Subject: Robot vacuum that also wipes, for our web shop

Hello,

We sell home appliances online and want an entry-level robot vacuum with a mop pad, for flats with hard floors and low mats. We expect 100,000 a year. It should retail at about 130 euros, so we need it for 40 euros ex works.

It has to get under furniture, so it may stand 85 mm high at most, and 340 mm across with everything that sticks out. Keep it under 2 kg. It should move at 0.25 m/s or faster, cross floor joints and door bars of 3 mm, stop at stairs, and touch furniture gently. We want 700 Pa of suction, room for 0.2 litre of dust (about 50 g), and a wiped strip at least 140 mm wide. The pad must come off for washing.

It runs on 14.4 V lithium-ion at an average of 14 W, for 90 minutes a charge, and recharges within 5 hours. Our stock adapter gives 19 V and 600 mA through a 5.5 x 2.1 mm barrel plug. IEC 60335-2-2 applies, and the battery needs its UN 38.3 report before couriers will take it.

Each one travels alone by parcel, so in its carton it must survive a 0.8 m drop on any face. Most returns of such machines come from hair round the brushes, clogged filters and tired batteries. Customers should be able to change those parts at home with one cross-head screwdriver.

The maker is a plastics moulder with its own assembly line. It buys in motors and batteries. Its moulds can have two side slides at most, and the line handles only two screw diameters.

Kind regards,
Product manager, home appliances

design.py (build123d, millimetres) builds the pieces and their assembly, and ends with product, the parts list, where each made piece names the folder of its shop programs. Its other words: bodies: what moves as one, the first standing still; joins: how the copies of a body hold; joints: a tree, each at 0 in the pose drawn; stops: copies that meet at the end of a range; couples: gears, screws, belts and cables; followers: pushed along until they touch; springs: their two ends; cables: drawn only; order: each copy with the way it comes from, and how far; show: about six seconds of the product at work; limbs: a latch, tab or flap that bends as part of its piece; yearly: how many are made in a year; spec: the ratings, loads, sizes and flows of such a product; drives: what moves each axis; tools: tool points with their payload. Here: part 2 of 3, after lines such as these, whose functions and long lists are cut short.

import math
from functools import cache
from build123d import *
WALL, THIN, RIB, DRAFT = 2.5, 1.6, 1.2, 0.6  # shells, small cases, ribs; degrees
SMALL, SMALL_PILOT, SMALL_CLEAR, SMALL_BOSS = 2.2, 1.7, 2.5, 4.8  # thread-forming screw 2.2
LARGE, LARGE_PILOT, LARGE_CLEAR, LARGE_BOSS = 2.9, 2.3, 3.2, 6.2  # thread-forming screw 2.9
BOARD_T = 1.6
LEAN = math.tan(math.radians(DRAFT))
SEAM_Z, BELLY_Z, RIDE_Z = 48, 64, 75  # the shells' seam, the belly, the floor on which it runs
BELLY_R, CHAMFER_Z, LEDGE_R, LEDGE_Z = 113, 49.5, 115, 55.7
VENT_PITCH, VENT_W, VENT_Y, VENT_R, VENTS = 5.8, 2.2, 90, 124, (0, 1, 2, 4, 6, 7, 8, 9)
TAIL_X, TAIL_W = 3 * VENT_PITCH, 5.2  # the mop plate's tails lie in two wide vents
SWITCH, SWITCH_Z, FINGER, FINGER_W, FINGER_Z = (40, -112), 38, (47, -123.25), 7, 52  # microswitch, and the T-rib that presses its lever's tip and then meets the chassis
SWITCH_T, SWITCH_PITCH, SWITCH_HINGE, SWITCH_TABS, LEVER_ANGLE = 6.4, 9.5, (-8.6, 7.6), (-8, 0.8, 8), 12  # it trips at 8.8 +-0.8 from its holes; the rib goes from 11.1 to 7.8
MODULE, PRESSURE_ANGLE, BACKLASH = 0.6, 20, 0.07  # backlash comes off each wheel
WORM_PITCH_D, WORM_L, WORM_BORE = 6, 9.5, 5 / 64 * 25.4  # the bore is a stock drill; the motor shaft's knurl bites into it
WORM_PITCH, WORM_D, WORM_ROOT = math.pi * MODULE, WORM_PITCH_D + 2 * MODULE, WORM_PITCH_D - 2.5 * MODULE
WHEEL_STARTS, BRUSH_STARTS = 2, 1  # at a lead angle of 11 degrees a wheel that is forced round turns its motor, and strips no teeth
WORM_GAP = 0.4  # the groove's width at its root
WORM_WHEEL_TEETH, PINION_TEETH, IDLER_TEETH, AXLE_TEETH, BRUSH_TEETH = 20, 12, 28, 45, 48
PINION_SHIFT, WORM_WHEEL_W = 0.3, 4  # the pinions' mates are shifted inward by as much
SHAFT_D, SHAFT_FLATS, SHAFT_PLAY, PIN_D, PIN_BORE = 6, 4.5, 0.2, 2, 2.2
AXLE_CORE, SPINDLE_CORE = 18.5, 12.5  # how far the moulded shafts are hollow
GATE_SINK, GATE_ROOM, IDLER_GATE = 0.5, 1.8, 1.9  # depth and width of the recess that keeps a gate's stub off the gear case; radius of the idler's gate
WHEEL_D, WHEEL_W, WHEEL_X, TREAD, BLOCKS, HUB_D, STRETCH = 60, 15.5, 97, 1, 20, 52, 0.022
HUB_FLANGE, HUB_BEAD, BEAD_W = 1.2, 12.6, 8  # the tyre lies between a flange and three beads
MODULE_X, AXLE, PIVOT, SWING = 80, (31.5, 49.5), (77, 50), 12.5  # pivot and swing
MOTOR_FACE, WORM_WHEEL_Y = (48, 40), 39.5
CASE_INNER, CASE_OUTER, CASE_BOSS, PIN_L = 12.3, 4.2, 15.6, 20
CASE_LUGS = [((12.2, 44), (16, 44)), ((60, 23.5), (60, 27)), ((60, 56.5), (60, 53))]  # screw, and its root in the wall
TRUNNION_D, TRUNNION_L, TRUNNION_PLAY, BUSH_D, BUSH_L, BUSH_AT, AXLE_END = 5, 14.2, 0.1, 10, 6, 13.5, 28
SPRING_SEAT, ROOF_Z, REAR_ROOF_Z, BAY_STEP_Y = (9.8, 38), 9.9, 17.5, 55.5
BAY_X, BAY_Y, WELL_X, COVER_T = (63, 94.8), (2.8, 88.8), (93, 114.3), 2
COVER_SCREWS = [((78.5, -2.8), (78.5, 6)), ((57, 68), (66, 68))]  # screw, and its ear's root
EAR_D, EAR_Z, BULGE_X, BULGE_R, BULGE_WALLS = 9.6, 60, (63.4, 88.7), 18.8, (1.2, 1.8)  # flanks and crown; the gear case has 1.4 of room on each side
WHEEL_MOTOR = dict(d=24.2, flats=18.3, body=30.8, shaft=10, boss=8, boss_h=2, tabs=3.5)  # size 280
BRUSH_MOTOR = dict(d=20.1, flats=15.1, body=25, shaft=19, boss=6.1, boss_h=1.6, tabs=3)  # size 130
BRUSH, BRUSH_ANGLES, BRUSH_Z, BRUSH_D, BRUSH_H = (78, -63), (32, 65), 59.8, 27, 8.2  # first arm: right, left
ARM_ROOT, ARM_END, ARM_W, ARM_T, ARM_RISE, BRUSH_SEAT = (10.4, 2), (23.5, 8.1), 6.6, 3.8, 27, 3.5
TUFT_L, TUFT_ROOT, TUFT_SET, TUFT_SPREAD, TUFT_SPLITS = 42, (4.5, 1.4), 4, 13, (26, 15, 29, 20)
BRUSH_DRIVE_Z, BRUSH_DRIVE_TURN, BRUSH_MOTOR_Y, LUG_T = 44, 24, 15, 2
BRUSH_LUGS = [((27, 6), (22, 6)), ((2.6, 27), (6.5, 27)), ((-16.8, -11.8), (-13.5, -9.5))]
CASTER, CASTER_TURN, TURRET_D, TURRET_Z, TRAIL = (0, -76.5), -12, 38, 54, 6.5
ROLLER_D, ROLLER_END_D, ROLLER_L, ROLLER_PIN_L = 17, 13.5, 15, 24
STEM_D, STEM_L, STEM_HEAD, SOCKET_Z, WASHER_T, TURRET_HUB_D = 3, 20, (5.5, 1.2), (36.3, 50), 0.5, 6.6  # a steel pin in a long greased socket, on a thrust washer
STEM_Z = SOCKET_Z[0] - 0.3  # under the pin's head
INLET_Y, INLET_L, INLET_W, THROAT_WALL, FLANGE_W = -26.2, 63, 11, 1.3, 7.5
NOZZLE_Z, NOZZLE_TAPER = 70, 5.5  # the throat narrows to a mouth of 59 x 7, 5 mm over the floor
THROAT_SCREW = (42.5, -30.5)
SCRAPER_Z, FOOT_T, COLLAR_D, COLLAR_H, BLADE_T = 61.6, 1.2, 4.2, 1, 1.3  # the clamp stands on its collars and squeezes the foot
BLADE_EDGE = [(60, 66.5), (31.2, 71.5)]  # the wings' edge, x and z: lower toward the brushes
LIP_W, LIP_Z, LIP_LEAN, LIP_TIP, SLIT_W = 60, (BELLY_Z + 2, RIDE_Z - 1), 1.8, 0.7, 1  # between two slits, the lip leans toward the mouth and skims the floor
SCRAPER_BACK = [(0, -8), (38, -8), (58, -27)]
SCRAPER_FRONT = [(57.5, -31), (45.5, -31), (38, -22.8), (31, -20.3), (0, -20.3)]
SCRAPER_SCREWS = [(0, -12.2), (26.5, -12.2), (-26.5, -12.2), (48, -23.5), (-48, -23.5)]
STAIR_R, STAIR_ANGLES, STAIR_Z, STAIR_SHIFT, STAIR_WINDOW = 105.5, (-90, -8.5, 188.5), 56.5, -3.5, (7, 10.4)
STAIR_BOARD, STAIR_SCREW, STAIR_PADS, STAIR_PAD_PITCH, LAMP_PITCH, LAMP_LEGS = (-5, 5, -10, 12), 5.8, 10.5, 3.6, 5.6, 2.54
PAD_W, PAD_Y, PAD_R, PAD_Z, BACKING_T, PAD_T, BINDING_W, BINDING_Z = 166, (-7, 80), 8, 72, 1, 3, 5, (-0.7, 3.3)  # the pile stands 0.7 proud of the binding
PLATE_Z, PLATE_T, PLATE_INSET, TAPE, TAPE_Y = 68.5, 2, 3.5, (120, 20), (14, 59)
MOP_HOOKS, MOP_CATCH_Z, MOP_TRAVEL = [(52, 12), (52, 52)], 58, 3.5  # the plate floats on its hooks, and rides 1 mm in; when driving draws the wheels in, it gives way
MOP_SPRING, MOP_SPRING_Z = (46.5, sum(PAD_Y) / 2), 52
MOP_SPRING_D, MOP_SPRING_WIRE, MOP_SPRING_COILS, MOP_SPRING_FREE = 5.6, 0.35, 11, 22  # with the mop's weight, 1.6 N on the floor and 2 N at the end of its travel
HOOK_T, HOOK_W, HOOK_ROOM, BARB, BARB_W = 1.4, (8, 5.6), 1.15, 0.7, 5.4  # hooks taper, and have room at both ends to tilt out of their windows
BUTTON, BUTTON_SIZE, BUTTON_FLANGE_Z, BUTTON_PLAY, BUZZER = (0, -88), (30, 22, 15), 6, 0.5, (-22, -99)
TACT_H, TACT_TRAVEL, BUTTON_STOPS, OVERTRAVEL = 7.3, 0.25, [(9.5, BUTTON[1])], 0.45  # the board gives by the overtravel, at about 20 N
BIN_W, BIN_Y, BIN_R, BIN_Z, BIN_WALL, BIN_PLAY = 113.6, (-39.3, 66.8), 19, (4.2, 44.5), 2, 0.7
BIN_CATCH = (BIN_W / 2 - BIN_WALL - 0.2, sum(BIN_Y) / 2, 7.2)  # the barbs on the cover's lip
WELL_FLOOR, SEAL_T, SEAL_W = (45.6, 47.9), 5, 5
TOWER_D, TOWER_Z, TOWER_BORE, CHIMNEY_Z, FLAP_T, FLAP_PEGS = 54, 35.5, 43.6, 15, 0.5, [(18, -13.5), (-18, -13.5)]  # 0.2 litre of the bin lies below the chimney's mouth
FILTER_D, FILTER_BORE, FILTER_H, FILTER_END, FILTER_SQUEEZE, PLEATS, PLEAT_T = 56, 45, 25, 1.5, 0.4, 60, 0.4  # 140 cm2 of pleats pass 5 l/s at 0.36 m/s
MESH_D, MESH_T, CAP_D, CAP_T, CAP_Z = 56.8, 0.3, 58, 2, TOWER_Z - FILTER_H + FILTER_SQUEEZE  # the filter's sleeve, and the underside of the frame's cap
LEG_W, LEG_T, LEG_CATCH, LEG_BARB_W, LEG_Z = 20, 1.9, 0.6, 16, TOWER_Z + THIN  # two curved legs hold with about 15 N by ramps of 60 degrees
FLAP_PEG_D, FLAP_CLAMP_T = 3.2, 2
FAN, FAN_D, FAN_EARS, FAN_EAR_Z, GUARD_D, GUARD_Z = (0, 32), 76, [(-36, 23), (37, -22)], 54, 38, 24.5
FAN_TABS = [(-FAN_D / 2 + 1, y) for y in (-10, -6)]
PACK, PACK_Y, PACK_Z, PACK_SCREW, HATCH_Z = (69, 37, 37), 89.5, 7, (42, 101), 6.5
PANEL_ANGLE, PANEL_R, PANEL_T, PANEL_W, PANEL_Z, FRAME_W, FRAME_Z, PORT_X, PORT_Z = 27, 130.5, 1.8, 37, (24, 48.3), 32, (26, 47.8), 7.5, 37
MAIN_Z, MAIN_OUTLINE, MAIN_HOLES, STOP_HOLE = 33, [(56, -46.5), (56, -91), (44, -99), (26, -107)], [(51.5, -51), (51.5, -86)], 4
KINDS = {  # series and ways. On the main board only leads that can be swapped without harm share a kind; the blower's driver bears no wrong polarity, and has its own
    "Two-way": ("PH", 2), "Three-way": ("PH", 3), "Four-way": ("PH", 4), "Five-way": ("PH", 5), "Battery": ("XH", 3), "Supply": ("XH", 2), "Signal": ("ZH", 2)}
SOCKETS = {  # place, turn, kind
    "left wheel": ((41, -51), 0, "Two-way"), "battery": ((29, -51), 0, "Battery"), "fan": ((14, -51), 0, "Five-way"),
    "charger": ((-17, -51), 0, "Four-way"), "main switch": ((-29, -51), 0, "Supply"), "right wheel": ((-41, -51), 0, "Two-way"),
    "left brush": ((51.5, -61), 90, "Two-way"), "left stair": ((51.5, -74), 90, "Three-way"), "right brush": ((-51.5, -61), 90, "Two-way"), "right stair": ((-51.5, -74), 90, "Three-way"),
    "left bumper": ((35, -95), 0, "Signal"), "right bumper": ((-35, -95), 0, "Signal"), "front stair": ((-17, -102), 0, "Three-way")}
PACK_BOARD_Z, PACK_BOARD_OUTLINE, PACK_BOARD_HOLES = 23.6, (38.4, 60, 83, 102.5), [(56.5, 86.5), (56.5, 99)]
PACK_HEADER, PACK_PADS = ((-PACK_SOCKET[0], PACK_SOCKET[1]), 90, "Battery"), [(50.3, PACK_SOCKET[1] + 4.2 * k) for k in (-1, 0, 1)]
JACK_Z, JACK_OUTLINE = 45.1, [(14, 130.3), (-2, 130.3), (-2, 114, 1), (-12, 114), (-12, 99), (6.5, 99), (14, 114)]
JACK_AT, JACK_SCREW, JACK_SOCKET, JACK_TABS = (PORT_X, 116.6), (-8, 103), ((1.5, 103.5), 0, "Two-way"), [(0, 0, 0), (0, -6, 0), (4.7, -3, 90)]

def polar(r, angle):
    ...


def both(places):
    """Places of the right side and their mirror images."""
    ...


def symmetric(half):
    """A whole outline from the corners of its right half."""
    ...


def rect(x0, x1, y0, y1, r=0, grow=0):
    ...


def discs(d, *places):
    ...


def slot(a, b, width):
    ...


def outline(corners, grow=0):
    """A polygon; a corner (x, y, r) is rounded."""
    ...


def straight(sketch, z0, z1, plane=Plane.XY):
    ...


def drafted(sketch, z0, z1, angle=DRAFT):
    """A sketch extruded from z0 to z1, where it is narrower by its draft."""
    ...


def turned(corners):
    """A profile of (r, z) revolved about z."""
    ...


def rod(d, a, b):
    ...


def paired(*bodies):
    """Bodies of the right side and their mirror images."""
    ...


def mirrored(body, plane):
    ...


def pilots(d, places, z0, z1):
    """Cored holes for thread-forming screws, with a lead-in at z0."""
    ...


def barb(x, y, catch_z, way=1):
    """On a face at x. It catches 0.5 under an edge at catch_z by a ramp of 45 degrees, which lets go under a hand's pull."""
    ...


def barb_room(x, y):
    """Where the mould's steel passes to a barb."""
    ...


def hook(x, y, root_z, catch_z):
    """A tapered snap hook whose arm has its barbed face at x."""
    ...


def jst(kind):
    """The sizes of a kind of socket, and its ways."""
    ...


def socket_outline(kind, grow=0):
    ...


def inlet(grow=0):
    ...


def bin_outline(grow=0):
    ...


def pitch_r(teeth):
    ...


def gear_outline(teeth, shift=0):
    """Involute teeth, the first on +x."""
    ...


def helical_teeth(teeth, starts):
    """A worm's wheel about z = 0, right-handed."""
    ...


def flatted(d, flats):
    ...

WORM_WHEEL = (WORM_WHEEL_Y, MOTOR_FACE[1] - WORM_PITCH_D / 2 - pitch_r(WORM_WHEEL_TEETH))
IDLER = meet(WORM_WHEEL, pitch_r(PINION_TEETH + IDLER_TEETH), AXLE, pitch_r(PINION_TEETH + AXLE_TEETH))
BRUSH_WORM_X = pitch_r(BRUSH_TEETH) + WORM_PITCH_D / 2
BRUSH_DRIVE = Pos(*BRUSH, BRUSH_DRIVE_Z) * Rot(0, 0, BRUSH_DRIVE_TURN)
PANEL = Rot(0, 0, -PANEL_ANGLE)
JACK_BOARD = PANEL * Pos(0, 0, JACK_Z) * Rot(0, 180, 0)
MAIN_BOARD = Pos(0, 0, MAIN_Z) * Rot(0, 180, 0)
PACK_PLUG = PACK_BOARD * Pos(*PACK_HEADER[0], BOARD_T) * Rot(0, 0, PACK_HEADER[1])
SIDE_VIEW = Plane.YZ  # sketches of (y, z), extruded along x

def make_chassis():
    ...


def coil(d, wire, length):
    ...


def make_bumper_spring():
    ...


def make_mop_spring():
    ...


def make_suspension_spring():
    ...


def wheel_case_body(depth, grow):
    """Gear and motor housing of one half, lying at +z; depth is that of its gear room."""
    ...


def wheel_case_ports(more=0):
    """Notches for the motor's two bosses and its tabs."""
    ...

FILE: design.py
def wheel_case_half(depth):
    """What both halves share: tray, motor cradle, trunnion, lugs and half of the spring's seat."""
    (seat_y, seat_z), side, r = SPRING_SEAT, WHEEL_MOTOR["flats"] / 2 + THIN, TRUNNION_D / 2
    with BuildPart() as half:
        add(wheel_case_body(depth, THIN))
        add([Pos(*PIVOT) * turned([(0, side - 0.5), (r + 1.1, side - 0.5), (r + 1.1, side + 0.85), (r, side + 0.85), (r, TRUNNION_L - 0.4), (r - 0.4, TRUNNION_L), (0, TRUNNION_L)]),
             *(straight(slot(screw, root, SMALL_BOSS + 0.4), 0, LUG_T) for screw, root in CASE_LUGS),
             drafted(rect(seat_y - 4.8, seat_y + 8, seat_z, seat_z + 1.8), 0, 4.8),
             straight(outline([(seat_y - 4.5, seat_z + 1), (seat_y + 8, seat_z + 1), (seat_y + 8, seat_z + 7), (seat_y + 1, seat_z + 7)]), 0, LUG_T),
             Pos(seat_y, seat_z) * Rot(90, 0, 0) * turned([(0, -0.5), (3.5, -0.5), (3.5, 1.8), (2.9, 2.6), (0, 2.6)])])
        add(straight(rect(0, 100, 0, 100), -10, 0), mode=Mode.SUBTRACT)
        add([*wheel_case_body(depth, 0)[:2], *wheel_case_ports(), drafted(discs(2.4, PIVOT), side - 2, TRUNNION_L - 1.3)], mode=Mode.SUBTRACT)
    return half.part


@cache
def make_left_inner_case():
    floor = CASE_INNER + 0.5
    with BuildPart() as case:
        add(wheel_case_half(CASE_INNER))
        add([drafted(discs(5, WORM_WHEEL, IDLER), floor, CASE_BOSS), drafted(discs(9.2, AXLE), floor, CASE_BOSS),
             drafted(discs(5, WORM_WHEEL), floor, 7.6), drafted(discs(5, IDLER), floor, CASE_INNER - 0.3), drafted(discs(9.2, AXLE), floor, CASE_INNER - 0.3),  # thrust faces
             drafted(discs(SMALL_BOSS, *(screw for screw, _ in CASE_LUGS)), LUG_T, 9.6),
             *(drafted(slot(screw, ((screw[0] + 9 * root[0]) / 10, (screw[1] + 9 * root[1]) / 10), 1.6), LUG_T, 9) for screw, root in CASE_LUGS)])
        add([*wheel_case_body(CASE_INNER, 0)[1:2], straight(discs(PIN_D - 0.04, WORM_WHEEL, IDLER), 0, CASE_BOSS - 1), straight(discs(SHAFT_D + 0.05, AXLE), 0, CASE_BOSS - 1.1),
             *pilots(SMALL_PILOT, [screw for screw, _ in CASE_LUGS], 0, 8.4)], mode=Mode.SUBTRACT)
    return case.part


@cache
def make_right_outer_case():
    r, end, roof = BUSH_D / 2, BUSH_AT + BUSH_L, CASE_OUTER + 0.5
    with BuildPart() as case:
        add(wheel_case_half(CASE_OUTER))
        add([drafted(discs(BUSH_D + 3.8, AXLE), roof, end), drafted(discs(5, WORM_WHEEL, IDLER), roof, 7), drafted(discs(5, WORM_WHEEL, IDLER), roof, 2.4)])
        add([Pos(*AXLE) * turned([(0, 0), (r - 0.45, 0), (r - 0.6, BUSH_AT), (r - 0.04, BUSH_AT), (r - 0.04, BUSH_AT + 3), (r - 0.01, end - 0.4), (r + 0.3, end), (0, end)]),  # the bush is pressed in, and shut between this shoulder and the wheel
             straight(discs(PIN_D + 0.05, WORM_WHEEL, IDLER), 0, 5.8), straight(discs(SMALL_CLEAR, *(screw for screw, _ in CASE_LUGS)), -1, LUG_T + 1)], mode=Mode.SUBTRACT)
    return case.part


def make_right_inner_case():
    return mirrored(make_left_inner_case(), Plane.XY)


def make_left_outer_case():
    return mirrored(make_right_outer_case(), Plane.XY)


def worm_body(starts):
    """Right-handed; pressed on a 2 mm motor shaft."""
    flank = (WORM_D / 2 + 0.1 - WORM_ROOT / 2) * math.tan(math.radians(PRESSURE_ANGLE)) + WORM_GAP / 2
    with BuildPart() as groove:
        with BuildSketch(Plane.XZ):
            Polygon((WORM_ROOT / 2, -WORM_GAP / 2), (WORM_D / 2 + 0.1, -flank), (WORM_D / 2 + 0.1, flank), (WORM_ROOT / 2, WORM_GAP / 2), align=None)
        sweep(path=Edge.make_helix(starts * WORM_PITCH, starts * WORM_PITCH, WORM_PITCH_D / 2), is_frenet=True)
    with BuildPart() as worm:
        Cylinder(WORM_D / 2, WORM_L, rotation=(0, 0, 90), align=(Align.CENTER, Align.CENTER, Align.MIN))
        for k in range(-starts, math.ceil(WORM_L / WORM_PITCH) + 1):
            add(Pos(0, 0, k * WORM_PITCH) * groove.part, mode=Mode.SUBTRACT)
        Hole(WORM_BORE / 2)
    return worm.part


def make_worm():
    return worm_body(WHEEL_STARTS)


def make_brush_worm():
    return worm_body(BRUSH_STARTS)


def make_worm_wheel():
    with BuildPart() as gear:
        add([helical_teeth(WORM_WHEEL_TEETH, WHEEL_STARTS), straight(gear_outline(PINION_TEETH, PINION_SHIFT), -7.2, -WORM_WHEEL_W / 2), straight(discs(4.6), -7.4, 2.2)])
        Hole(PIN_BORE / 2)
    return gear.part


def gate_recess(gear, r):
    """In a gear's inner end, from its bore to a gate at that radius."""
    end = gear.bounding_box().min.Z
    return straight(slot((0, 0), (r, 0), GATE_ROOM), end - 1, end + GATE_SINK)


def make_idler_gear():
    with BuildPart() as gear:
        add([straight(gear_outline(IDLER_TEETH, -PINION_SHIFT), -7, -4), straight(gear_outline(PINION_TEETH, PINION_SHIFT), -11.8, -7), drafted(discs(4.8), -4, 2.2)])
        add(gate_recess(gear.part, IDLER_GATE), mode=Mode.SUBTRACT)
        Hole(PIN_BORE / 2)
    return gear.part


def make_axle_gear():
    r, seat, root = (SHAFT_D - SHAFT_PLAY) / 2, BUSH_AT + BUSH_L + 0.5, pitch_r(AXLE_TEETH) - 1.25 * MODULE
    with BuildPart() as gear:
        add(straight(gear_outline(AXLE_TEETH, -PINION_SHIFT), -11.5, -7.7))
        add(turned([(5, -7), (5.2, -9.3), (root - 2, -9.3), (root - 1.8, -7)]), mode=Mode.SUBTRACT)
        add([turned([(0, -14.3), (r - 0.3, -14.3), (r, -14), (r, -11.8), (4.4, -11.8), (4.4, -8), (3.8, -8), (3.55, BUSH_AT - 0.2), (r, BUSH_AT - 0.2), (r, seat), (0, seat)]),
             drafted(flatted(2 * r, SHAFT_FLATS), seat, AXLE_END)])
        add([drafted(discs(3.2), -15, AXLE_CORE), gate_recess(gear.part, r), *pilots(SMALL_PILOT, [(0, 0)], AXLE_END, AXLE_CORE - 1)], mode=Mode.SUBTRACT)
    return gear.part


def hub_keys(grow=0):
    return [drafted(Rot(0, 0, a) * rect(HUB_D / 2 - 1, HUB_D / 2 + 0.9, -1, 1, grow=grow), 1, HUB_BEAD - 2 + grow) for a in range(30, 360, 60)]


def bead_sectors(z0, z1):
    return [straight(Rot(0, 0, a) * rect(HUB_D / 2 - 1.5, HUB_D / 2 + 6, -BEAD_W / 2, BEAD_W / 2), z0, z1) for a in (60, 180, 300)]


def make_wheel_hub():
    """z runs outward from the tyre's inner face."""
    r, face, bottom = HUB_D / 2, WHEEL_W - 0.5, MODULE_X + AXLE_END - WHEEL_X
    mouth = MODULE_X + BUSH_AT + BUSH_L + 0.6 - WHEEL_X
    bead = turned([(r - 1, HUB_BEAD), (r + 0.5, HUB_BEAD), (r + 0.5, HUB_BEAD + 0.5), (r - 1, face - 0.2)])
    with BuildPart() as hub:
        add(turned([(r - 1, 0), (r + 1.3, 0), (r + 1.3, HUB_FLANGE), (r - 1, HUB_FLANGE)]))
        add(bead_sectors(-1, face), mode=Mode.SUBTRACT)  # the flange is open under each bead
        add(turned([(r - 1.8, 0), (r, 0), (r - 0.15, face, 1), (2.7, face), (2.6, bottom + THIN), (0, bottom + THIN), (0, mouth), (4.6, mouth), (4.7, face - 1.8), (r - 1.95, face - 1.8)]))
        add([*hub_keys(), *(bead & sector for sector in bead_sectors(0, face)), *(drafted(Rot(0, 0, a) * rect(4, r - 1, -0.65, 0.65), face - 1, mouth + 1) for a in range(0, 360, 60))])
        add([drafted(flatted(SHAFT_D - SHAFT_PLAY + 0.1, SHAFT_FLATS + 0.1), mouth - 0.1, bottom), straight(discs(SMALL_CLEAR), 0, face)], mode=Mode.SUBTRACT)
    return hub.part


def make_tyre():
    """Its bore is made small, so that it sits stretched."""
    r, step, bore, block = WHEEL_D / 2, HUB_D / 2 + 1.4, (1 - STRETCH) * HUB_D / 2, 0.54 * math.pi * WHEEL_D / BLOCKS
    with BuildSketch() as row:
        with PolarLocations(r - TREAD, BLOCKS):
            Rectangle(3 * TREAD, block)
        Circle(r, mode=Mode.INTERSECT)
    with BuildPart() as tyre:
        add(turned([(step, 0), (r - TREAD, 0), (r - TREAD, WHEEL_W), (step - 0.8, WHEEL_W), (step - 0.8, HUB_BEAD - 0.1), (bore, HUB_BEAD - 0.1), (bore, HUB_FLANGE), (step, HUB_FLANGE)]))
        add([straight(row.sketch, 0, WHEEL_W / 2), straight(Rot(0, 0, 180 / BLOCKS) * row.sketch, WHEEL_W / 2, WHEEL_W)])  # two staggered rows of blocks
        add(hub_keys(0.05), mode=Mode.SUBTRACT)
    return tyre.part


def cover_bulge(depth):
    """The cover's vault over the axle gear, which is the suspension's outer stop; depth is 0 at its outside and 1 at its inside."""
    flank, crown = (depth * wall for wall in BULGE_WALLS)
    with BuildPart() as bulge:
        add(straight(discs(2 * (BULGE_R - crown), (AXLE[0], AXLE[1] - 0.8)), *BULGE_X, SIDE_VIEW))
        add(drafted(rect(*BULGE_X, 0, 70, grow=-flank), BELLY_Z - COVER_T + 0.5 - crown, RIDE_Z, 1), mode=Mode.INTERSECT)
    return bulge.part


@cache
def make_right_wheel_cover():
    under, play, screws = BELLY_Z - COVER_T, 0.3, [screw for screw, _ in COVER_SCREWS]
    with BuildPart() as cover:
        add([straight(rect(*BAY_X, *BAY_Y, grow=-play), under, BELLY_Z), cover_bulge(0), *(straight(slot(screw, root, EAR_D), under, BELLY_Z) for screw, root in COVER_SCREWS),
             straight(discs(EAR_D - 0.6, *screws), EAR_Z, under),
             *(drafted(rect(*x, PIVOT[0] - 2.2, PIVOT[0] + 2.2), under, PIVOT[1] + TRUNNION_D / 2 + TRUNNION_PLAY) for x in ((MODULE_X - 14, MODULE_X - 12), (MODULE_X + 12, MODULE_X + 14)))])  # shut the trunnions in
        add([cover_bulge(1), drafted(discs(6.4, *screws), BELLY_Z + 0.1, EAR_Z + 1.8),
             straight(discs(LARGE_CLEAR, *screws), EAR_Z - 1, BELLY_Z), straight(rect(BULGE_X[1] + 1, BULGE_X[1] + 4, AXLE[0] - 4, AXLE[0] + 4, 0.6), under - 1, BELLY_Z + 1)], mode=Mode.SUBTRACT)
    return cover.part


def make_left_wheel_cover():
    return mirrored(make_right_wheel_cover(), Plane.YZ)


# Side brushes

def brush_case_body(grow):
    m, x = BRUSH_MOTOR, BRUSH_WORM_X
    with BuildSketch() as gears:
        Circle(pitch_r(BRUSH_TEETH) + MODULE + 0.6 + grow)
        add(rect(x - 10.2, x + 4.3, -5.5, BRUSH_MOTOR_Y - 1.5, grow=grow))
    return [drafted(gears.sketch, 0, CASE_OUTER + grow), drafted(rect(x - m["d"] / 2 - 0.15, x + m["d"] / 2 + 0.15, BRUSH_MOTOR_Y - 0.1, BRUSH_MOTOR_Y + m["body"] + 0.2, grow=grow), 0, m["flats"] / 2 + 0.05 + grow)]


def brush_case_ports(more=0):
    m, x, rear = BRUSH_MOTOR, BRUSH_WORM_X, BRUSH_MOTOR_Y + BRUSH_MOTOR["body"]
    return [rod(m["boss"] + 0.1 + more, (x, BRUSH_MOTOR_Y - 3, 0), (x, BRUSH_MOTOR_Y + 1, 0)), rod(m["boss"] + 0.2 + more, (x, rear - 1, 0), (x, rear + 3, 0)),
            *(rod(3.4 + more, (x + s * m["d"] / 3, rear - 1, 0), (x + s * m["d"] / 3, rear + 3, 0)) for s in (-1, 1))]


@cache
def make_brush_case_a():
    """One half of the gear case. Its mirror image closes it, and the pair serves either side."""
    with BuildPart() as case:
        add([*brush_case_body(THIN), *(straight(slot(screw, root, SMALL_BOSS + 0.8), 0, LUG_T) for screw, root in BRUSH_LUGS)])
        add(brush_case_body(0), mode=Mode.SUBTRACT)
        add([drafted(discs(9.4), CASE_OUTER + 0.5, 7.5), drafted(discs(9.4), CASE_OUTER + 0.5, 2.4)])
        add([straight(discs(SHAFT_D + 0.15), 0, 8), straight(discs(SMALL_CLEAR, *(screw for screw, _ in BRUSH_LUGS)), -1, LUG_T + 1), *brush_case_ports()], mode=Mode.SUBTRACT)
    return case.part


def make_brush_case_b():
    return mirrored(make_brush_case_a(), Plane.XY)


def make_brush_gear():
    r, root, seat = SHAFT_D / 2 - 0.03, pitch_r(BRUSH_TEETH) - 1.25 * MODULE, BRUSH_Z - BRUSH_DRIVE_Z - 0.3
    with BuildPart() as gear:
        add(helical_teeth(BRUSH_TEETH, BRUSH_STARTS))
        add([turned([(5, 3 * s), (5.2, s), (root - 2, s), (root - 1.8, 3 * s)]) for s in (-1, 1)], mode=Mode.SUBTRACT)
        add([turned([(0, -7.5), (r - 0.35, -7.5), (r - 0.05, -7.2), (r, -2.2), (4.4, -2.2), (4.4, 2.2), (r, 2.2), (r - 0.13, seat), (0, seat)]),
             drafted(flatted(2 * r - 0.26, SHAFT_FLATS), seat, seat + 0.3 + BRUSH_SEAT)])
        add([drafted(discs(3), -8, SPINDLE_CORE), *pilots(SMALL_PILOT, [(0, 0)], seat + 0.3 + BRUSH_SEAT, SPINDLE_CORE - 1)], mode=Mode.SUBTRACT)
    return gear.part


TUFTS = [Rot(0, 0, a) * Pos(ARM_END[0], 0, ARM_END[1]) * Rot(0, -ARM_RISE, 0) for a in (0, 120, 240)]


def tuft_root(length):
    return straight(rect(-TUFT_SET, length, -TUFT_ROOT[0] / 2, TUFT_ROOT[0] / 2), -TUFT_ROOT[1] / 2, TUFT_ROOT[1] / 2)


def arm_edges():
    """The lower and the upper edge of an arm, from the hub outward."""
    r, (x, z), up = BRUSH_D / 2, ARM_END, ARM_T / 2 / math.cos(math.radians(ARM_RISE))
    return [(r, ARM_ROOT[1]), (r + 3.5, 2.9), (x + 1, z - up + 0.5)], [(ARM_ROOT[0] - 0.3, 5.1), (r + 2, 6.3), (x + 1, z + up + 0.5)]


def arm_plan(end):
    """An arm's drafted flanks and end."""
    return drafted(rect(0, end, -ARM_W / 2, ARM_W / 2), ARM_END[1] - 8, ARM_END[1] + 8)


def arm_notches():
    """Where the arms pass through the dome, over its skirt."""
    return [Rot(0, 0, a) * (arm_plan(ARM_END[0]) & drafted(rect(ARM_ROOT[0], BRUSH_D, -ARM_W, ARM_W), ARM_ROOT[1], BRUSH_H, -DRAFT)) for a in (0, 120, 240)]


def brush_dome():
    r = BRUSH_D / 2
    with BuildPart() as dome:
        with BuildSketch(Plane.XZ):
            with BuildLine():
                Polyline((r - 0.05, 2.2), (r, 0), (r - 1.5, 0), (r - 1.55, 1.8))
                RadiusArc((r - 1.55, 1.8), (6, BRUSH_H - 1.9), -14)
                Polyline((6, BRUSH_H - 1.9), (5.9, BRUSH_SEAT), (4.5, BRUSH_SEAT - 0.8), (4.4, -0.2), (0, -0.2), (0, BRUSH_SEAT + 1.5), (4.3, BRUSH_SEAT + 1.5), (4.4, BRUSH_H), (5.4, BRUSH_H))
                RadiusArc((5.4, BRUSH_H), (r - 0.05, 2.2), 15)
            make_face()
        revolve()
    return dome.part


@cache
def make_brush_hub():
    with BuildPart() as hub:
        add(brush_dome())
        add([drafted(flatted(SHAFT_D - 0.2, SHAFT_FLATS + 0.1), -0.3, BRUSH_SEAT), straight(discs(SMALL_CLEAR), 0, BRUSH_H), *arm_notches()], mode=Mode.SUBTRACT)
    return hub.part


@cache
def make_brush_arms():
    """Three soft arms, shot on to the hub and over the tufts. A ring inside the dome joins them."""
    r, (low, high) = BRUSH_D / 2, arm_edges()
    with BuildSketch(Plane.XZ) as arm:
        with BuildLine():
            ThreePointArc(*low)
            ThreePointArc(*high)
            Polyline(low[0], (high[0][0], low[0][1]), high[0])
            Line(low[2], high[2])
        make_face()
    with BuildPart() as arms:
        add(turned([(ARM_ROOT[0] - 1.5, 0.4), (r - 1, 0.4), (r - 1, 2.4), (ARM_ROOT[0] - 1.4, 5.4)]))
        add([Rot(0, 0, a) * (straight(arm.sketch_local, -ARM_W, ARM_W, Plane.XZ) & arm_plan(ARM_END[0])) for a in (0, 120, 240)])
        add([make_brush_hub(), *(place * tuft_root(1) for place in TUFTS)], mode=Mode.SUBTRACT)
    return arms.part


def make_tuft():
    """A flat bundle of nylon bristles along x, drawn as a fan of a few strands."""
    root, half, bound, strands = TUFT_ROOT[0] / 2, TUFT_SPREAD / 2, 5, len(TUFT_SPLITS) + 1
    fan = lambda x, k: (x, (2 * k / strands - 1) * (root + (half - root) * (x - bound) / (TUFT_L - bound)))
    comb = [(-TUFT_SET, -root), (bound, -root)]
    for k in range(strands):
        end = TUFT_L - k % 2 * 0.7
        comb += [fan(end, k + 0.08), fan(end, k + 0.92), *(fan(x, k + 1) for x in TUFT_SPLITS[k:k + 1])]
    with BuildPart() as tuft:
        add(straight(outline([*comb, (bound, root), (-TUFT_SET, root)]), -TUFT_ROOT[1] / 2, TUFT_ROOT[1] / 2))
    return tuft.part


# Caster

ROLLER_Z = RIDE_Z - ROLLER_D / 2


def turret_cone(inset):
    rim = BELLY_Z - 0.5 - inset / 2
    with BuildPart() as cone:
        with BuildSketch(Plane.XY.offset(rim)):
            Circle(TURRET_D / 2 - inset)
        with BuildSketch(Plane.XY.offset(ROLLER_Z + 4 - inset)):
            with Locations((0, TRAIL - 0.5)):
                Circle(11 - inset / 2)
        loft()
        add(turned([(0, TURRET_Z + 3 - 2 * inset), (TURRET_D / 2 - inset + 0.1, TURRET_Z + 3 - 2 * inset), (TURRET_D / 2 - inset, rim), (0, rim)]))
    return cone.part


def roller_pocket(grow):
    return rect(-ROLLER_L / 2 - 0.4, ROLLER_L / 2 + 0.4, TRAIL - ROLLER_D / 2 - 0.6, TRAIL + ROLLER_D / 2 + 0.6, 3, grow)


def pin_ports(side, reach):
    """The pin's hole through one cheek of the turret, and the notch over its end."""
    end = ROLLER_PIN_L / 2 - 0.6
    return [rod(PIN_D - 0.06, (side * (ROLLER_L / 2 + 0.1), TRAIL, ROLLER_Z), (side * end, TRAIL, ROLLER_Z)), rod(4.6, (side * end, TRAIL, ROLLER_Z), (side * reach, TRAIL, ROLLER_Z))]


@cache
def make_caster_turret():
    floor, foot, face, hub, grip = ROLLER_Z - ROLLER_D / 2 - 0.8, TURRET_HUB_D / 2 + 1.9, SOCKET_Z[1] + WASHER_T, TURRET_HUB_D / 2, STEM_D / 2 - 0.04
    with BuildPart() as room:  # cored out in front and at both sides
        add(turret_cone(THIN))
        add([drafted(roller_pocket(THIN), RIDE_Z, TURRET_Z - 2), drafted(rect(-20, 20, TRAIL + 6, 30), RIDE_Z, TURRET_Z - 2), straight(rect(-20, 20, TRAIL - 3.4, 30), ROLLER_Z - 3.5, RIDE_Z),
             drafted(discs(2 * foot + 0.5), RIDE_Z, TURRET_Z)], mode=Mode.SUBTRACT)
    with BuildPart() as turret:
        add(turret_cone(0))
        add(room.part, mode=Mode.SUBTRACT)
        add([straight(roller_pocket(THIN - 0.4), floor - THIN, floor),
             turned([(0, floor + 0.5), (foot, floor + 0.5), (foot - 0.05, TURRET_Z + 1.4), (hub, TURRET_Z + 0.4), (hub - 0.1, face), (0, face)])])
        add([drafted(roller_pocket(0.05), ROLLER_Z + 4.1, floor), *pin_ports(1, 20), *pin_ports(-1, 20),
             turned([(0, face), (grip + 0.3, face), (grip, face + 0.4), (grip, STEM_Z + STEM_L), (0, STEM_Z + STEM_L)])], mode=Mode.SUBTRACT)
    return turret.part


def make_caster_roller():
    half, r = ROLLER_L / 2, ROLLER_END_D / 2
    with BuildPart() as roller:
        with BuildSketch(Plane.XZ):
            with BuildLine():
                ThreePointArc((r, 0.3 - half), (ROLLER_D / 2, 0), (r, half - 0.3))
                Polyline((r, half - 0.3), (r - 1.5, half - 0.3), (r - 1.7, 1), (2.7, 1), (2.5, half), (PIN_BORE / 2, half),
                         (PIN_BORE / 2, -half), (2.5, -half), (2.7, -1), (r - 1.7, -1), (r - 1.5, 0.3 - half), (r, 0.3 - half))
            make_face()
        revolve()
    return roller.part


# Inlet, scraper and mop

def make_inlet_throat():
    seat = WELL_FLOOR[1] + THIN
    with BuildPart() as throat:
        add([straight(inlet(FLANGE_W), WELL_FLOOR[1], seat), drafted(inlet(THROAT_WALL), seat, NOZZLE_Z, NOZZLE_TAPER),
             *paired(straight(slot((INLET_L / 2, INLET_Y), THROAT_SCREW, 8), WELL_FLOOR[1], seat))])
        add([drafted(inlet(), WELL_FLOOR[1] - 0.1, NOZZLE_Z + 1, NOZZLE_TAPER), straight(discs(SMALL_CLEAR, *both([THROAT_SCREW])), WELL_FLOOR[0], BELLY_Z)], mode=Mode.SUBTRACT)
    return throat.part


def scraper_outline(setback=0):
    """The scraper's foot; with a setback, what lies behind its blade."""
    front = [(x + setback * 0.6 * (0 < k < 4), y + setback) for k, (x, y) in enumerate(SCRAPER_FRONT)]
    return outline([(*c, 1.5) for c in symmetric([*SCRAPER_BACK, *front]) if c[0]])


def make_scraper():
    (root, tip), front = LIP_Z, SCRAPER_FRONT[-1][1]
    lip = outline([(front + 0.1, root - 1), (front + 0.1, root), (front - LIP_LEAN, tip), (front - LIP_LEAN + LIP_TIP, tip), (front + BLADE_T - 0.1, root), (front + BLADE_T - 0.1, root - 1)])
    with BuildPart() as blade:
        add(drafted(outline([c for c in symmetric([*SCRAPER_FRONT[::-1], *((x + BLADE_T * 0.6 * (0 < k < 4), y + BLADE_T) for k, (x, y) in enumerate(SCRAPER_FRONT))]) if c[0]]), SCRAPER_Z + FOOT_T, tip))
        add(straight(outline(symmetric([(BLADE_EDGE[0][0], SCRAPER_Z), *BLADE_EDGE, (LIP_W / 2 + SLIT_W, root)])), 0, 40, Plane.XZ), mode=Mode.INTERSECT)
        add(straight(lip, -LIP_W / 2, LIP_W / 2, SIDE_VIEW))
    with BuildPart() as scraper:
        add([straight(outline([c for c in symmetric([*SCRAPER_BACK, *SCRAPER_FRONT]) if c[0]]), SCRAPER_Z, SCRAPER_Z + FOOT_T), blade.part])
        add(straight(discs(COLLAR_D + 0.2, *SCRAPER_SCREWS), SCRAPER_Z - 1, BELLY_Z), mode=Mode.SUBTRACT)
    return scraper.part

def make_scraper_clamp():
    with BuildPart() as clamp:
        extrude(scraper_outline(BLADE_T + 0.15), THIN, dir=(0, 0, 1))
        add(straight(discs(COLLAR_D, *SCRAPER_SCREWS), -COLLAR_H, 0))
        with Locations(*SCRAPER_SCREWS):
            Hole(SMALL_CLEAR / 2)
    return clamp.part


def pad_outline(grow=0):
    return rect(-PAD_W / 2, PAD_W / 2, *PAD_Y, PAD_R, grow)


def tail_line(drop=0):
    """The top of a tail in (y, z): it steps down from the plate into its vent, and follows the chamfer."""
    top, rear = PLATE_Z + PLATE_T, PAD_Y[1] - PLATE_INSET
    return [(y, z - drop) for y, z in [(rear - 2, top), (VENT_Y - 0.5, top), (VENT_Y + 9.5, BELLY_Z + 0.2), (BELLY_R, BELLY_Z + 0.2), (VENT_R - 3, BELLY_Z - 4)]]


def barb_windows(z):
    return paired(*(straight(barb_room(*place), z, RIDE_Z) for place in MOP_HOOKS))


def make_mop_plate():
    front, rear, spigot = PAD_Y[0] + PLATE_INSET, PAD_Y[1] - PLATE_INSET, MOP_SPRING_D / 2 - MOP_SPRING_WIRE + 0.1
    tail = outline([*tail_line(), *tail_line(PLATE_T)[::-1]])
    with BuildPart() as plate:
        add(straight(pad_outline(-PLATE_INSET), PLATE_Z, PLATE_Z + PLATE_T))
        add([drafted(rect(-60, 60, y - RIB / 2, y + RIB / 2), PLATE_Z, BELLY_Z + MOP_TRAVEL) for y in (front + 1.5, AXLE[0] - 5, rear - 1.5)])  # they land on the belly
        add(paired(straight(tail, TAIL_X - TAIL_W / 2, TAIL_X + TAIL_W / 2, SIDE_VIEW), straight(rect(TAIL_X - TAIL_W / 2, TAIL_X + TAIL_W / 2, 103, 104.6), BELLY_Z, BELLY_Z + 1.4),
                   Pos(*MOP_SPRING, PLATE_Z) * turned([(spigot - RIB, 0), (spigot, 0), (spigot, -2.4), (spigot - 0.4, -3), (spigot - RIB + 0.1, -3)])))  # grips the spring's end coil
        add([*barb_windows(PLATE_Z - 1), *paired(straight(rect(BULGE_X[0] - 1.5, PAD_W, AXLE[0] - 12, AXLE[0] + 12, 2), BELLY_Z, RIDE_Z))], mode=Mode.SUBTRACT)  # room for the wheel covers' vaults
        add(paired(*(hook(*place, PLATE_Z, MOP_CATCH_Z) for place in MOP_HOOKS)))
    return plate.part


def make_pad_backing():
    """Loop cloth."""
    with BuildPart() as backing:
        extrude(pad_outline(-1), BACKING_T)
    return backing.part


def make_mop_pad():
    """The terry's margin, which the binding presses flat, is left off."""
    with BuildPart() as pad:
        extrude(pad_outline(-BINDING_W), PAD_T)
    return pad.part


def make_pad_binding():
    with BuildPart() as binding:
        add(straight(pad_outline(), *BINDING_Z))
        fillet(binding.edges().filter_by(Plane.XY), 1.8)
        add([straight(pad_outline(-BINDING_W), -2, PAD_T + 2), make_pad_backing()], mode=Mode.SUBTRACT)
    return binding.part


def make_hook_and_loop_tape():
    with BuildPart() as tape:
        extrude(rect(-TAPE[0] / 2, TAPE[0] / 2, -TAPE[1] / 2, TAPE[1] / 2), PAD_Z - PLATE_Z - PLATE_T)
    return tape.part


# Bin, filter and seals

def bin_towers(grow):
    """The ways through the bin's floor: the inlet's chimney, and the tower round the fan's guard, on which the filter stands."""
    return [drafted(inlet(grow), BIN_Z[1] + 1 - grow, CHIMNEY_Z - (0 if grow else 1)), drafted(discs(TOWER_D + 2 * grow, FAN), BIN_Z[1] + 1 - grow, TOWER_Z + THIN - grow)]


def catch_window(reach):
    x, y, z = BIN_CATCH
    return straight(rect(x - 0.4, reach, y - BARB_W / 2 - 0.5, y + BARB_W / 2 + 0.5), z, z + 2.4)


def make_bin():
    top, bottom = BIN_Z
    with BuildPart() as box:
        add(drafted(bin_outline(), top, bottom))
        fillet(box.edges().group_by(Axis.Z)[-1], BIN_WALL + 0.5)
        add(drafted(bin_outline(-BIN_WALL), top, bottom - BIN_WALL), mode=Mode.SUBTRACT)
        add([*bin_towers(THIN), drafted(discs(4.2, *FLAP_PEGS), bottom - 1, CHIMNEY_Z),
             *(drafted(rect(x - 0.7, x + 0.7, INLET_Y + INLET_W / 2 + 0.5, y), bottom - 1, CHIMNEY_Z) for x, y in FLAP_PEGS), straight(discs(FLAP_PEG_D, *FLAP_PEGS), CHIMNEY_Z - 2.8, CHIMNEY_Z)])
        add([*bin_towers(0), straight(discs(TOWER_BORE, FAN), TOWER_Z - 1, TOWER_Z + 3), *paired(catch_window(BIN_W))], mode=Mode.SUBTRACT)
    return box.part


def finger_wells(grow):
    return paired(drafted(rect(34, 48, -12, 10, 5, grow), WALL - 0.5 + grow, 13 + grow, 3))


def make_bin_cover():
    """Its lip shuts the bin's two windows from within; the bin's walls spring over its barbs."""
    top, (x, y, z) = BIN_Z[0], BIN_CATCH
    with BuildPart() as cover:
        add([straight(bin_outline(), WALL, top), drafted(bin_outline(x - BIN_W / 2), top, z + 4.5)])
        add([drafted(bin_outline(x - BIN_W / 2 - THIN), z + 4.5, top), *paired(straight(barb_room(x + 0.35, y), 0, top))], mode=Mode.SUBTRACT)
        add([*finger_wells(THIN), *paired(barb(*BIN_CATCH))])
        add(finger_wells(0), mode=Mode.SUBTRACT)
    return cover.part


def make_filter_frame():
    """A cap with a tab to pull. Its legs pass through the filter and snap under the tower's rim, so that the filter stays pressed on the tower when the bin is open."""
    top, tip, edge = CAP_Z - CAP_T, LEG_Z + 3.2, TOWER_BORE / 2
    slope, taper = 1 / math.tan(math.radians(60)), LEAN * (tip - CAP_Z)
    outer, inner, bore = edge - 0.2 + taper, edge - 0.2 - LEG_T, FILTER_BORE / 2 - 0.05
    tube = turned([(inner, CAP_Z), (outer, CAP_Z), (outer - taper, tip), (inner + taper, tip)])
    barbs = turned([(edge - 0.5, LEG_Z - 0.5 * slope), (edge + LEG_CATCH, LEG_Z + LEG_CATCH * slope), (edge + LEG_CATCH, LEG_Z + 0.9), (edge - 0.5, tip)])
    with BuildPart() as frame:
        add([straight(discs(CAP_D), top, CAP_Z), drafted(rect(-outer, outer, -0.9, 0.9), top, BIN_Z[0]),
             turned([(inner + 0.9, CAP_Z), (bore, CAP_Z), (bore, CAP_Z + 2), (bore - 0.6, CAP_Z + 2.8), (inner + 1, CAP_Z + 2.8)])])  # the spigot centres the filter
        add([tube & drafted(rect(-CAP_D, CAP_D, -LEG_W / 2, LEG_W / 2), CAP_Z, tip), barbs & straight(rect(-CAP_D, CAP_D, -LEG_BARB_W / 2, LEG_BARB_W / 2), CAP_Z, tip)])
    return frame.part


def make_filter():
    """A pleated cartridge with soft end rings, which seal on tower and cap."""
    inner, outer, step = FILTER_BORE / 2 + 0.1, FILTER_D / 2 - 0.1, 180 / PLEATS
    fold = math.hypot(outer - inner, math.radians(step) * inner) / (math.radians(step) * inner) * PLEAT_T / 2  # the web's depth at a fold
    star = lambda tip, root: outline([polar(root if k % 2 else tip, k * step) for k in range(2 * PLEATS)])
    with BuildPart() as cartridge:
        add(straight(star(outer, inner + fold) - star(outer - fold, inner), FILTER_END, FILTER_H - FILTER_END))
        add([Pos(0, 0, z) * coil(FILTER_D, (FILTER_D - FILTER_BORE) / 2, FILTER_END) for z in (0, FILTER_H - FILTER_END)])
    return cartridge.part


def make_filter_mesh():
    """The sleeve that keeps fluff and hair off the pleats."""
    return coil(MESH_D, MESH_T, TOWER_Z - CAP_Z)


def make_inlet_flap():
    with BuildPart() as flap:
        extrude(rect(-INLET_L / 2 - 2, INLET_L / 2 + 2, INLET_Y - INLET_W / 2 - 2, FLAP_PEGS[0][1] + 5, 4), FLAP_T)
        with Locations(*FLAP_PEGS):
            Hole(FLAP_PEG_D / 2 - 0.1)
    return flap.part


def make_flap_clamp():
    """Solvent-bonded on the pegs, over the flap's root."""
    with BuildPart() as clamp:
        extrude(slot(*FLAP_PEGS, 7.4), FLAP_CLAMP_T)
        with Locations(*FLAP_PEGS):
            Hole(FLAP_PEG_D / 2 + 0.05)
    return clamp.part


def make_inlet_seal():
    with BuildPart() as seal:
        add(straight(inlet(SEAL_W), 0, SEAL_T))
        add(straight(inlet(), 0, SEAL_T), mode=Mode.SUBTRACT)
    return seal.part


def make_fan_seal():
    return coil(TOWER_D + 1 + 2 * SEAL_W, SEAL_W, SEAL_T)


# Circuit boards, bare

def socket_pins(place, turn, kind):
    """From the first pin on."""
    size, ways = jst(kind)
    return [(place[0] + x, place[1] + y) for x, y in (polar(size["pitch"] * ((ways - 1) / 2 - k), turn) for k in range(ways))]


def socket_holes(*sockets):
    return [(jst(kind)[0]["hole"], socket_pins(place, turn, kind)) for place, turn, kind in sockets]


TACT_PINS = [(BUTTON[0] + x, BUTTON[1] + y) for x in (-3.25, 3.25) for y in (-2.25, 2.25)]
LAMPS = [(0, STAIR_SHIFT + s * LAMP_PITCH / 2) for s in (-1, 1)]


def make_main_board():
    with BuildPart() as board:
        extrude(outline(symmetric(MAIN_OUTLINE)), BOARD_T, dir=(0, 0, 1))
        for d, places in ((2.7, both(MAIN_HOLES)), *socket_holes(*SOCKETS.values()), (1.1, TACT_PINS), (STOP_HOLE, both(BUTTON_STOPS))):
            with Locations(*places):
                Hole(d / 2)
    return board.part


def make_jack_board():
    with BuildPart() as board:
        extrude(outline(JACK_OUTLINE), BOARD_T, dir=(0, 0, 1))
        for d, places in ((2.7, [JACK_SCREW]), *socket_holes(JACK_SOCKET)):
            with Locations(*places):
                Hole(d / 2)
        add([straight(Pos(JACK_AT[0] - x, JACK_AT[1] - y) * Rot(0, 0, turn) * slot((-1, 0), (1, 0), 1), -1, 3) for x, y, turn in JACK_TABS], mode=Mode.SUBTRACT)
    return board.part


def make_battery_board():
    with BuildPart() as board:
        extrude(rect(*PACK_BOARD_OUTLINE), BOARD_T)
        for d, places in ((2.7, PACK_BOARD_HOLES), (0.85, PACK_PADS), *socket_holes(PACK_HEADER)):
            with Locations(*places):
                Hole(d / 2)
    return board.part


def make_stair_board():
    with BuildPart() as board:
        extrude(rect(*STAIR_BOARD), BOARD_T)
        for d, places in ((2.7, [(0, STAIR_SCREW)]), (0.9, [(s * LAMP_LEGS / 2, y) for _, y in LAMPS for s in (-1, 1)]), (0.6, [(k * STAIR_PAD_PITCH, STAIR_PADS) for k in (-1, 0, 1)])):
            with Locations(*places):
                Hole(d / 2)
    return board.part


# Bought pieces

def tapping_screw(d, length):
    r, head, high = d / 2, 0.95 * d, 0.83 * d
    with BuildPart() as screw:
        add(turned([(0, -length), (0.1 * d, -length), (r, 0.8 * d - length), (r, 0), (head, 0), (head, 0.55 * high), (0.65 * head, high), (0, high)]))
        add([straight(Rot(0, 0, a) * rect(-r, r, -0.12 * d, 0.12 * d), 0.4 * high, high + 1) for a in (0, 90)], mode=Mode.SUBTRACT)
    return screw.part


def motor_can(d, flats, body, shaft, boss, boss_h, tabs):
    with BuildPart() as can:
        add(straight(Rot(0, 0, 90) * flatted(d, flats), 5 - body, 0))
        fillet(can.edges().group_by(Axis.Z)[-1], 0.9)
        add([straight(Rot(0, 0, 90) * flatted(d - 1, flats - 1), -body, 5 - body), straight(discs(boss), -body - tabs / 2, boss_h),
             *(straight(rect(s * d / 3 - 0.2, s * d / 3 + 0.2, -d / 20, d / 20), -body - tabs, -body) for s in (-1, 1))])
        add(straight(discs(PIN_D + 0.04), -body + 1, boss_h), mode=Mode.SUBTRACT)
    return can.part


def dowel(z0, z1, knurl=0):
    """A pin or shaft. A straight knurl at its z1 end is drawn by its grooves, without the ridges that bite."""
    with BuildPart() as pin:
        add(straight(discs(PIN_D), z0, z1))
        chamfer(pin.edges().filter_by(GeomType.CIRCLE), 0.2)
        if knurl:
            add([straight(Rot(0, 0, a) * rect(PIN_D / 2 - 0.12, PIN_D, -0.08, 0.08), z1 - 0.4 - knurl, z1 - 0.4) for a in range(0, 360, 45)], mode=Mode.SUBTRACT)
    return pin.part


def make_caster_stem():
    """Its knurl is drawn by the grooves, without the ridges that bite."""
    r, (head, high) = STEM_D / 2, STEM_HEAD
    with BuildPart() as pin:
        add(turned([(0, -high), (head / 2, -high, 0.5), (head / 2, 0), (r, 0), (r, STEM_L - 0.4), (r - 0.3, STEM_L), (0, STEM_L)]))
        add([straight(Rot(0, 0, a) * rect(r - 0.15, STEM_D, -0.1, 0.1), STEM_L - 5, STEM_L - 0.6) for a in range(0, 360, 36)], mode=Mode.SUBTRACT)
    return pin.part


def make_axle_bush():
    with BuildPart() as bush:
        add(coil(BUSH_D, (BUSH_D - SHAFT_D) / 2, BUSH_L))
        chamfer(bush.edges().filter_by(GeomType.CIRCLE), 0.3)
    return bush.part


def make_blower():
    """Scroll, intake guard and stator, about the fan's axis."""
    floor, r = BELLY_Z - WALL, GUARD_D / 2

    def scroll(grow):
        with BuildSketch() as s:
            with Locations((2, 1)):
                Circle(FAN_D / 2 - 1.5 + grow)
            add(rect(9.5 - grow, FAN_D / 2 - 0.5 + grow, 1, VENT_Y - FAN[1] - 2 + (0 if grow else 1)))
        return s.sketch

    with BuildPart() as blower:
        add([straight(scroll(1.5), SEAM_Z, floor), *(straight(slot(ear, (0.8 * ear[0], 0.8 * ear[1]), 8), FAN_EAR_Z - 2, FAN_EAR_Z) for ear in FAN_EARS),
             turned([(0, GUARD_Z), (r, GUARD_Z, 3), (r, SEAM_Z), (0, SEAM_Z)]), *(straight(rect(x, x + 5, y - 1, y + 1), 55.8, 56.2) for x, y in FAN_TABS)])
        add([straight(scroll(0), SEAM_Z + 1.5, floor - 1.2), straight(discs(2 * r - 3), GUARD_Z + 1.5, SEAM_Z + 2), straight(discs(LARGE_CLEAR, *FAN_EARS), SEAM_Z, floor)], mode=Mode.SUBTRACT)
        add([straight(Rot(0, 0, a) * rect(r - 5, r + 1, -1.2, 1.2), GUARD_Z - 1, SEAM_Z - 3) for a in range(0, 360, 15)], mode=Mode.SUBTRACT)
        add(turned([(1.55, floor - 1), (4, floor - 1), (4, floor - 4), (10, floor - 4), (10, floor - 15), (1.55, floor - 15)]))
    return blower.part


def make_impeller():
    """Rotor cup, shaft and eleven backward-curved blades. It turns counter-clockwise about z, toward the scroll's outlet."""
    base, crown, r = BELLY_Z - WALL - 2.2, BELLY_Z - WALL - 17, 29
    with BuildSketch() as blade:
        with BuildLine():
            ThreePointArc(polar(15, 0), polar(22, -20), polar(r - 0.3, -36))
            ThreePointArc(polar(15, -5), polar(22, -23.5), polar(r - 0.3, -39))
            Line(polar(15, 0), polar(15, -5))
            Line(polar(r - 0.3, -36), polar(r - 0.3, -39))
        make_face()
    with BuildPart() as impeller:
        add(turned([(0, crown), (12.5, crown, 3), (12.5, base - 1.2), (r, base - 1.2), (r, base), (10.5, base), (10.5, crown + 1.5), (1.5, crown + 1.5), (1.5, base - 1), (0, base - 1)]))
        add([straight(Rot(0, 0, k * 360 / 11) * blade.sketch, SEAM_Z + 2.2, base - 1) for k in range(11)])
    return impeller.part


def make_battery_pack():
    """Four 18650 cells, two by two, in a shrunk sleeve."""
    long, wide, high = PACK
    with BuildPart() as pack:
        add(straight(rect(PACK_Y - wide / 2, PACK_Y + wide / 2, 0, high, 9), -long / 2, long / 2, SIDE_VIEW))
    return pack.part


def make_microswitch():
    with BuildPart() as case:
        add(straight(rect(-9.9, 9.9, -2.9, 7.3, 0.4), 0, SWITCH_T))
        add([straight(discs(2.35, (-SWITCH_PITCH / 2, 0), (SWITCH_PITCH / 2, 0)), 0, SWITCH_T), straight(discs(1.3, SWITCH_HINGE), 1.3, 5.1), straight(rect(-3.95, -1.05, 4.5, 7.3), 2.15, 4.25)], mode=Mode.SUBTRACT)
        add([straight(rect(x - 0.25, x + 0.25, -9.3, -2.9), 1.6, 4.8) for x in SWITCH_TABS])
    return case.part


def make_microswitch_lever():
    with BuildPart() as lever:
        add([straight(discs(1.2, SWITCH_HINGE), 1.4, 5), straight(Pos(*SWITCH_HINGE) * Rot(0, 0, LEVER_ANGLE) * rect(0, 16, -0.15, 0.15), 1.4, 5), rod(2, (-2.5, 6.3, SWITCH_T / 2), (-2.5, 8.85, SWITCH_T / 2))])
    return lever.part


def make_rocker_housing():
    with BuildPart() as housing:
        add([straight(rect(-7.5, 7.5, -5.25, 5.25, 1), 0, 1.5), straight(rect(-6.6, 6.6, -4.1, 4.1), -10.5, 0), *(straight(rect(x - 0.4, x + 0.4, -1.4, 1.4), -16.5, -10) for x in (0, 5)),
             *(straight(outline([(s * 6.55, -0.8), (s * 7.3, -2.4), (s * 6.55, -6.8)]), -1.9, 1.9, Plane.XZ) for s in (-1, 1))])
        add([straight(rect(-5.6, 5.6, -3.4, 3.4), -4, 2), rod(1.3, (0, -3.85, 0.75), (0, 3.85, 0.75))], mode=Mode.SUBTRACT)
    return housing.part


def make_rocker():
    with BuildSketch() as side:
        Circle(5.45)
        Polygon((0, 1.05), (5.45, 2.1), (5.45, -2), (-5.45, -2), (-5.45, 2.1), align=None, mode=Mode.INTERSECT)
    with BuildPart() as rocker:
        add([straight(Pos(0, 0.75) * Rot(0, 0, 11) * side.sketch, -3.25, 3.25, Plane.XZ), rod(1.2, (0, -3.8, 0.75), (0, 3.8, 0.75))])
    return rocker.part


def make_charging_jack():
    """Socket for a 5.5 x 2.1 barrel plug, which enters from -y."""
    axis = JACK_Z - BOARD_T - PORT_Z
    with BuildPart() as jack:
        add([straight(rect(-4.5, 4.5, -13.7, -10.2), 0, 11), straight(rect(-4.5, 4.5, -12.7, 0.8), 0, axis), rod(8.1, (0, 0.8, axis), (0, -12.7, axis)),
             *(straight(Pos(x, y) * Rot(0, 0, turn) * rect(-1.2, 1.2, -0.25, 0.25), -3.5, 3) for x, y, turn in JACK_TABS)])
        add(rod(6.4, (0, -14, axis), (0, -4.2, axis)), mode=Mode.SUBTRACT)
        add(rod(2, (0, -12.7, axis), (0, -4, axis)))
    return jack.part


def make_tact_switch():
    with BuildPart() as body:
        add([straight(rect(-3, 3, -3, 3), 0, 3.5), *(straight(rect(x - BUTTON[0] - 0.3, x - BUTTON[0] + 0.3, y - BUTTON[1] - 0.35, y - BUTTON[1] + 0.35), -3.5, 1.3) for x, y in TACT_PINS)])
        add(straight(discs(3.7), 2.45, 4), mode=Mode.SUBTRACT)
    return body.part


def make_tact_plunger():
    with BuildPart() as plunger:
        add([straight(discs(3.5), 2.7, 4.3), straight(rect(-1.2, 1.2, -1.2, 1.2), 4.3, TACT_H)])
    return plunger.part


def plug_body(kind, grow=0):
    size = jst(kind)[0]
    front = size["faces"][0]
    return [straight(socket_outline(kind, grow - 0.6), 1.5, size["mated"]), straight(rect(-0.8, 0.8, front, front + 0.7, grow=grow), 2.5, size["mated"])]  # body and key


def socket(kind):
    with BuildPart() as header:
        add([straight(socket_outline(kind), 0, jst(kind)[0]["high"]), straight(discs(0.6, *socket_pins((0, 0), 0, kind)), -3.4, 0.5)])
        add(plug_body(kind, 0.05), mode=Mode.SUBTRACT)
    return header.part


def plug(kind):
    top = jst(kind)[0]["mated"]
    with BuildPart() as housing:
        add([*plug_body(kind), straight(socket_outline(kind, -0.2), top - 1, top)])
    return housing.part


def make_lamp():
    """A 3 mm leaded lamp or phototransistor."""
    with BuildPart() as lamp:
        add([turned([(0, 0), (1.9, 0), (1.9, 1), (1.5, 1), (1.5, 5.2, 1.4), (0, 5.2)]), straight(discs(0.5, *both([(LAMP_LEGS / 2, 0)])), -2.6, 0.5)])
    return lamp.part


# Places. A side is 1 on the right and -1 on the left

SIDES = {"right": 1, "left": -1}
FLIP = Rot(180, 0, 0)
BOARD_TOP = MAIN_BOARD * Pos(0, 0, BOARD_T)
JACK_TOP = JACK_BOARD * Pos(0, 0, BOARD_T)
PANEL_FACE = PANEL * Pos(0, PANEL_R) * Rot(-90, 0, 0)
ROCKER = PANEL_FACE * Pos(PORT_X, -PORT_Z, PANEL_T) * Rot(0, 0, 90)
CASTER_PLACE = Pos(*CASTER) * Rot(0, 0, CASTER_TURN)
ROLLER_PLACE = CASTER_PLACE * Pos(0, TRAIL, ROLLER_Z) * Rot(0, 90, 0)
SWITCHES = {1: Pos(*SWITCH, SWITCH_Z + SWITCH_T) * FLIP, -1: Pos(-SWITCH[0], SWITCH[1], SWITCH_Z) * Rot(0, 0, 180)}  # the levers point outward
PLUGS = {name: (BOARD_TOP * Pos(*place) * Rot(0, 0, turn), kind) for name, (place, turn, kind) in SOCKETS.items()}
PLUGS.update({"jack board": (JACK_TOP * Pos(*JACK_SOCKET[0]), JACK_SOCKET[2]), "pack": (PACK_PLUG, PACK_HEADER[2])})


def module(side):
    return SIDE_VIEW.offset(side * MODULE_X).location


def in_module(side, place, depth=0, turn=0):
    """A place in a wheel module, with z pointing outward."""
    return module(side) * Pos(*place, side * depth) * Rot(0, 0, turn) * Rot(90 - 90 * side, 0, 0)


def meshing(a, teeth_a, turn_a, b, teeth_b):
    """The turn at which wheel b meshes with wheel a."""
    line = math.degrees(math.atan2(b[1] - a[1], b[0] - a[0]))
    return line + 180 + 180 / teeth_b - (turn_a - line) * teeth_a / teeth_b


def worm_place(motor, start, wheel, teeth, starts):
    """The worm on its motor's shaft, turned so that a tooth of the wheel lies in its groove."""
    seat = motor * Pos(0, 0, start)
    seen = seat.inverse() * wheel
    centre, tooth = seen.position, seen.x_axis.direction
    lean = math.atan2(tooth.Z, -tooth.dot(Vector(centre.X, centre.Y).normalized()))
    return seat * Rot(0, 0, math.degrees(math.atan2(centre.Y, centre.X)) - 360 * (centre.Z + lean * pitch_r(teeth)) / (starts * WORM_PITCH))


IDLER_TURN = meshing(AXLE, AXLE_TEETH, 0, IDLER, PINION_TEETH)
WORM_WHEELS = {s: in_module(s, WORM_WHEEL, 0, meshing(IDLER, IDLER_TEETH, IDLER_TURN, WORM_WHEEL, PINION_TEETH)) for s in (1, -1)}
WHEEL_MOTORS = {s: module(s) * Plane((*MOTOR_FACE, 0), (0, 1, 0), (-1, 0, 0)).location for s in (1, -1)}
BRUSH_DRIVES = {1: BRUSH_DRIVE, -1: Pos(-BRUSH[0], BRUSH[1], BRUSH_DRIVE_Z) * Rot(0, 0, -BRUSH_DRIVE_TURN) * Rot(0, 180, 0)}
BRUSH_MOTORS = {s: BRUSH_DRIVES[s] * Pos(BRUSH_WORM_X, BRUSH_MOTOR_Y) * Rot(90, 0, 0) for s in (1, -1)}
BRUSH_GEARS = {s: Pos(s * BRUSH[0], BRUSH[1], BRUSH_DRIVE_Z) * Rot(0, 0, turn) for s, turn in zip((1, -1), BRUSH_ANGLES)}
BRUSHES = {s: BRUSH_GEARS[s] * Pos(0, 0, BRUSH_Z - BRUSH_DRIVE_Z) for s in (1, -1)}

if __name__ == "__main__":
    short, medium, long = (tapping_screw(SMALL, length) for length in (6.5, 9.5, 13))
    large, housing_screw = tapping_screw(LARGE, 9.5), tapping_screw(LARGE, 13)
    worm, worm_wheel, idler, axle, hub, tyre = make_worm(), make_worm_wheel(), make_idler_gear(), make_axle_gear(), make_wheel_hub(), make_tyre()
    wheel_motor, wheel_shaft, brush_motor, brush_shaft = motor_can(**WHEEL_MOTOR), dowel(-3, WHEEL_MOTOR["shaft"], 6), motor_can(**BRUSH_MOTOR), dowel(-3, BRUSH_MOTOR["shaft"], 6)
    gear_pin, bush, wheel_spring, bumper_spring = dowel(0, PIN_L), make_axle_bush(), make_suspension_spring(), make_bumper_spring()
    case_b, brush_gear, tuft, tape = make_brush_case_b(), make_brush_gear(), make_tuft(), make_hook_and_loop_tape()
    stair_board, lamp, microswitch, lever = make_stair_board(), make_lamp(), make_microswitch(), make_microswitch_lever()
    sockets, plugs = {kind: socket(kind) for kind in KINDS}, {kind: plug(kind) for kind in KINDS}
    brush_worm, mop_spring, sides = make_brush_worm(), make_mop_spring(), SIDES.values()
    assembly = Compound(children=[
        Pos() * make_chassis(),  # Chassis-1
